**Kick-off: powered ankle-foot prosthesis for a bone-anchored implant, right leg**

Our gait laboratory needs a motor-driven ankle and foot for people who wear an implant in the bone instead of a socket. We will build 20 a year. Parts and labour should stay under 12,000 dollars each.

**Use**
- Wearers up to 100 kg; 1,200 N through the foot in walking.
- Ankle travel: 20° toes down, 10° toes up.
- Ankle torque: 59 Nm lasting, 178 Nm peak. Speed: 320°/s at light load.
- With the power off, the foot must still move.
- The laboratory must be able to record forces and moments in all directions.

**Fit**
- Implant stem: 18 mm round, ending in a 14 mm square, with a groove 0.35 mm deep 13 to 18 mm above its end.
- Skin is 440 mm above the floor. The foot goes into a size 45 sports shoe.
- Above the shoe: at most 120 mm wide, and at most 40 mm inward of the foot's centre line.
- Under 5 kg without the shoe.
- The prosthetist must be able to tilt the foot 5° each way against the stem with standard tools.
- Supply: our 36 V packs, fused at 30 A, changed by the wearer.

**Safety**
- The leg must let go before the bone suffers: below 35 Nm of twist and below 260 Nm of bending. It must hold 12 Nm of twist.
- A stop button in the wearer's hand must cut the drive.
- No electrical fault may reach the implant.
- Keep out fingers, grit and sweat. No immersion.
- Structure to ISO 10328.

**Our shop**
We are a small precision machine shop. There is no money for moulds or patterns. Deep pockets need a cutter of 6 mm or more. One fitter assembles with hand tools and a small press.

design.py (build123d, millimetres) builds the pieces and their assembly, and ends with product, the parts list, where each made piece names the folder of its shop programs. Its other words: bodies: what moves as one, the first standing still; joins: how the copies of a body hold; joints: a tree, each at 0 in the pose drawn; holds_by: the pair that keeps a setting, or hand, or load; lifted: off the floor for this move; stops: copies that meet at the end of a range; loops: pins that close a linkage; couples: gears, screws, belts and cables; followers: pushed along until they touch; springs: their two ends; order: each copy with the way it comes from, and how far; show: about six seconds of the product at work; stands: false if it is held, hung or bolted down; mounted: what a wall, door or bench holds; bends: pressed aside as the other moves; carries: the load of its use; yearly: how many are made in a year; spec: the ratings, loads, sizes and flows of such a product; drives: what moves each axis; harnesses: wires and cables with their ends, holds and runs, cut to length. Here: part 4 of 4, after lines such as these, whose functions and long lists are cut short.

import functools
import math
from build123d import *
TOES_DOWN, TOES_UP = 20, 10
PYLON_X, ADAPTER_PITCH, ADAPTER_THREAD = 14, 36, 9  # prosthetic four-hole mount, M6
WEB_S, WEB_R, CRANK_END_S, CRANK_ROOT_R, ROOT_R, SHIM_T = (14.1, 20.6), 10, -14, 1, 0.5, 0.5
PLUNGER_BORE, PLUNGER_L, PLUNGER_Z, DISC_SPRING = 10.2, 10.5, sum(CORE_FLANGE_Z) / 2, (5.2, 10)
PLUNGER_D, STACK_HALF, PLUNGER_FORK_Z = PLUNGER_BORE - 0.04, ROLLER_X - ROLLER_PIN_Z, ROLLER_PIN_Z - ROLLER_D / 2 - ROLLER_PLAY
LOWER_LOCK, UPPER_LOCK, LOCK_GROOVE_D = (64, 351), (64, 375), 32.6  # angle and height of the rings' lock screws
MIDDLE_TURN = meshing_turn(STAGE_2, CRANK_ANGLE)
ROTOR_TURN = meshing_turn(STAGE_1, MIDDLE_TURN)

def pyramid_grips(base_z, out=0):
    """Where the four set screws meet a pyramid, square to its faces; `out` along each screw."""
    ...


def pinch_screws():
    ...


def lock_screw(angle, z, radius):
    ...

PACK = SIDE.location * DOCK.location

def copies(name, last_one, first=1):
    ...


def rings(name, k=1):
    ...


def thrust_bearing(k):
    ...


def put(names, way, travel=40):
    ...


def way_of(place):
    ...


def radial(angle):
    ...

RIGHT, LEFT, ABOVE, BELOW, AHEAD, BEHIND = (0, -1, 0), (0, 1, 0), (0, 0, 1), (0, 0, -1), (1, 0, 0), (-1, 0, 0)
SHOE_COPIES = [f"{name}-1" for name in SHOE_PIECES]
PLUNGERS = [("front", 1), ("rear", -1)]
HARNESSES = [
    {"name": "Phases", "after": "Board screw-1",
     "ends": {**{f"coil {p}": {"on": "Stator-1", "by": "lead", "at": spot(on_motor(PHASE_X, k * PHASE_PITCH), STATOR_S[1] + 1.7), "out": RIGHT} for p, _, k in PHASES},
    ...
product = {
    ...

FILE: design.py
    "springs": [{"copy": "Disc spring stack-1", "from": ["front plunger", [PYLON_X + STACK_HALF, 0, PLUNGER_Z]],
                 "to": ["rear plunger", [PYLON_X + SHIM_T - STACK_HALF, 0, PLUNGER_Z]]}],
    "stops": [{"joint": "ankle", "at": end, "between": pair} for end in (-TOES_DOWN, TOES_UP) for pair in (["Rocker-1", "Right housing-1"], ["Crank dowel-1", "Left housing-1"])],
    "bends": [[bumper, "Rocker-1"] for bumper in copies("Bumper", 2)],
    # At the motor's peak the belts pull 32 and 38 N a mm of width, with 6.7 and 7.4 teeth in mesh, which hold to 46.
    "drives": [{"joint": "ankle", "by": ["Stator-1", "Rotor-1"], "rated": 59, "peak": 178, "speed": 320, "brake": False}],
    "harnesses": HARNESSES,
    "order": [
        # the actuator goes on the right half first; the transmission is built on the bench, and is set in with both belts looped on
        {"put": ["Right housing-1"]}, put("Ankle bearing-2", LEFT), put("Crank needle bearing-1", LEFT),
        put("Motor case-1", RIGHT), put(copies("Case screw", 3), RIGHT),
        {"group": "rotor", "steps": [
            {"put": ["Rotor shaft-1"]}, put(rings("Nose"), RIGHT), put("Rotor hub-1", RIGHT), put("Cross pin-1", radial(ROTOR_TURN)),
            put("Rotor-1", LEFT, 50), put(copies("Rotor screw", 4), LEFT), put(rings("Tail"), RIGHT), put("Encoder magnet-1", RIGHT)]},
        put("@rotor", RIGHT, 60),
        {"group": "stator", "steps": [{"put": ["Stator mount-1"]}, put("Stator-1", LEFT)]},
        put("@stator", RIGHT), put("Board liner-1", RIGHT), put("Thermal pad-1", RIGHT), put(copies("Board spacer", 4), RIGHT),
        put("Drive board-1", RIGHT), put(copies("Board screw", 4), RIGHT), put("Brake resistor-1", RIGHT), put("Resistor screw-1", RIGHT),
        {"group": "cover", "steps": [{"put": ["Actuator cover-1"]}, put(copies("Light pipe", 2), RIGHT), put(["USB seal-1", "Inlet seal-1"], LEFT)]},
        put("@cover", RIGHT), put(copies("Rim screw", 7), RIGHT),
        {"group": "compound pulley", "steps": [
            {"put": ["Middle shaft-1"]}, put("Small needle bearing-2", LEFT), put("Key-1", radial(MIDDLE_TURN)), put("Middle pulley-1", RIGHT),
            put("Pulley flange-2", RIGHT), put(copies("Flange screw", 6, 4), RIGHT),
            put(rings("Small"), RIGHT), put("Middle axle-1", LEFT, 70),
            put("First belt-1", LEFT, 70), put("Pulley flange-1", LEFT, 50), put(copies("Flange screw", 3), LEFT, 50)]},
        {"group": "idler", "steps": [{"put": ["Idler spindle-1"]}, put(rings("Small", 2), RIGHT), put(rings("Small", 3), RIGHT)]},
        put("@idler", LEFT, 70),
        {"group": "linkage", "steps": [
            {"put": ["Crank-1"]}, put("Crank dowel-1", RIGHT, 50),
            {"group": "coupler", "steps": [{"put": ["Coupler-1"]}, put(["Crank needle bearing-2", "Small needle bearing-1"], LEFT)]},
            put("@coupler", LEFT), put("Crank shim-1", LEFT), put("Output pulley-1", LEFT), put(rings("Output"), LEFT), put("Crank shim-2", RIGHT),
            {"group": "rocker", "steps": [
                {"put": ["Rocker-1"]}, put("Ankle shaft-1", RIGHT, 70), put("Shaft set screw-1", AHEAD), put("Spacer-1", LEFT), put("Spacer-2", RIGHT),
                put("Magnet holder-1", RIGHT), put("Encoder magnet-2", RIGHT),
                put("Guard-1", RIGHT), put("Guard-2", LEFT), put("Guard nut-1", LEFT), put("Guard screw-1", RIGHT)]},
            put("@rocker", BELOW), put("Heel pin-1", RIGHT)]},
        # the pinion's flange follows its belt, and is pressed on with a ring anvil under the middle pulley's hub, so that no bearing takes the force
        {"group": "transmission", "steps": [
            {"put": ["@linkage"]}, put("Second belt-1", LEFT, 50), put("@compound pulley", RIGHT, 70), put("Pinion flange-1", LEFT)]},
        put("@transmission", LEFT, 70), put(copies("Bumper", 2), LEFT, 50),
        {"group": "left half", "steps": [{"put": ["Left housing-1"]}, put("Ankle bearing-1", RIGHT), put(copies("Dowel", 2), RIGHT)]},
        put("@left half", LEFT, 50), put(copies("Housing screw", 2), RIGHT, 50), put(copies("Housing screw", 7, 3), LEFT, 50),
        put("Axle washer-1", LEFT), put("Axle nut-1", LEFT), put("Idler nut-1", LEFT),  # each eccentric is turned to a set torque by its slot, and locked
        put("Pyramid adapter-1", ABOVE), put(copies("Adapter screw", 4), ABOVE),
        {"group": "load cell", "steps": [
            {"put": ["Cell receiver-1"]}, put(["Load cell-1", "Load cell boot-1"], ABOVE, 60), put(copies("Cell screw", 6), BELOW, 50),
            put("Pyramid-1", ABOVE), put(copies("Pyramid screw", 4), ABOVE), put("Alignment screw-4", way_of(pyramid_grips(0)[3]))]},
        {"put": ["@load cell"], "path": [[0, -1.9, 5], [0, 0, 35]]},  # the screw over the motor is set first, and the other three draw the pyramid against it
        *[put(name, way_of(place)) for name, place in zip(copies("Alignment screw", 3), pyramid_grips(0))],
        {"group": "joint encoder", "steps": [{"put": ["Encoder cap-1"]}, put("Encoder board-1", LEFT), put(copies("Encoder screw", 4), LEFT)]},
        put("@joint encoder", RIGHT, 50), put(copies("Cap screw", 2), RIGHT, 60),
        {"group": "battery box", "steps": [
            {"put": ["Battery box-1"]}, put("Insert-1", radial(183)),
            {"group": "dock", "steps": [{"put": ["Dock board-1"]}, put(["Dock plug-1", *copies("Dock contact", 2)], way_of(PACK))]},
            put("@dock", way_of(PACK), 110), put(copies("Dock screw", 2), way_of(PACK), 110)]},
        put("@battery box", BEHIND, 50), put(copies("Box screw", 2), ABOVE), put(copies("Box foot screw", 2), BEHIND, 50),
        put("Clamp receiver-1", ABOVE),
        *[put(name, way_of(place)) for name, place in zip(copies("Alignment screw", 8, 5), pyramid_grips(0))],
        {"group": "connector", "steps": [
            {"put": ["Connector spigot-1"]}, put(copies("Spigot dowel", 2), ABOVE), put("Connector base-1", ABOVE), put("Break bolt-1", BELOW),
            put("Notch ring-1", ABOVE), put(thrust_bearing(1), ABOVE),
            {"group": "twist release", "steps": [
                {"put": ["Connector core-1"]}, put("Disc spring stack-1", AHEAD, 50), put("Release shim-1", BEHIND),
                *[{"group": f"{name} plunger", "steps": [{"put": [f"Plunger-{k}"]}, put(f"Roller-{k}", (way, 0, 0)), put(f"Roller pin-{k}", ABOVE)]}
                  for k, (name, way) in enumerate(PLUNGERS, 1)],
                put("@front plunger", AHEAD), put("@rear plunger", BEHIND)]},
            put("@twist release", ABOVE), put(thrust_bearing(2), ABOVE), put("Neck seal-1", ABOVE), put("Rim seal-1", ABOVE),
            put("Lower ring-1", ABOVE, 70), put("Lower lock screw-1", way_of(lock_screw(*LOWER_LOCK, 0))),  # the ring preloads both bearings, and is locked there
            {"group": "collet nut", "steps": [{"put": ["Upper ring-1"]}, put("Collet-1", BELOW)]}, put("@collet nut", ABOVE)]},
        put("@connector", ABOVE), put(copies("Pinch screw", 2), way_of(pinch_screws()[0])),
        put("Carbon foot-1", BELOW), put(copies("Foot washer", 2), BELOW), put(copies("Foot bolt", 2), BELOW, 60),
        put("Foot shell-1", radial(-25), 200), put(SHOE_COPIES, radial(-25), 260),  # both are stretched over the heel
        put("Battery pack-1", way_of(PACK), 100), put("Pack set screw-1", radial(183)),
        put("Implant stem-1", ABOVE, 50), put("Upper lock screw-1", way_of(lock_screw(*UPPER_LOCK, 0))),
    ],
    # one stride: heel strike, roll-over, push-off, swing; it stays 2 degrees off the stops, though the controller can use the whole travel
    "show": [{"move": {"ankle": -8}, "seconds": 0.7}, {"move": {"ankle": TOES_UP - 2}, "seconds": 1.6}, {"move": {"ankle": 2 - TOES_DOWN}, "seconds": 1.3},
             {"move": {"ankle": 4}, "seconds": 1.5}, {"move": {"ankle": 0}, "seconds": 0.9}],
    "carries": [{"on": ["Rocker-1"], "newtons": 1200, "way": ABOVE}],  # a wearer of 100 kg, walking; the load comes through shoe and foot
    "stands": False,
    "mounted": ["Implant stem-1"],
    "spec": {"grams": 3720, "volts": 36, "loads": [{"joint": "ankle", "newton_metres": 178}]},
}
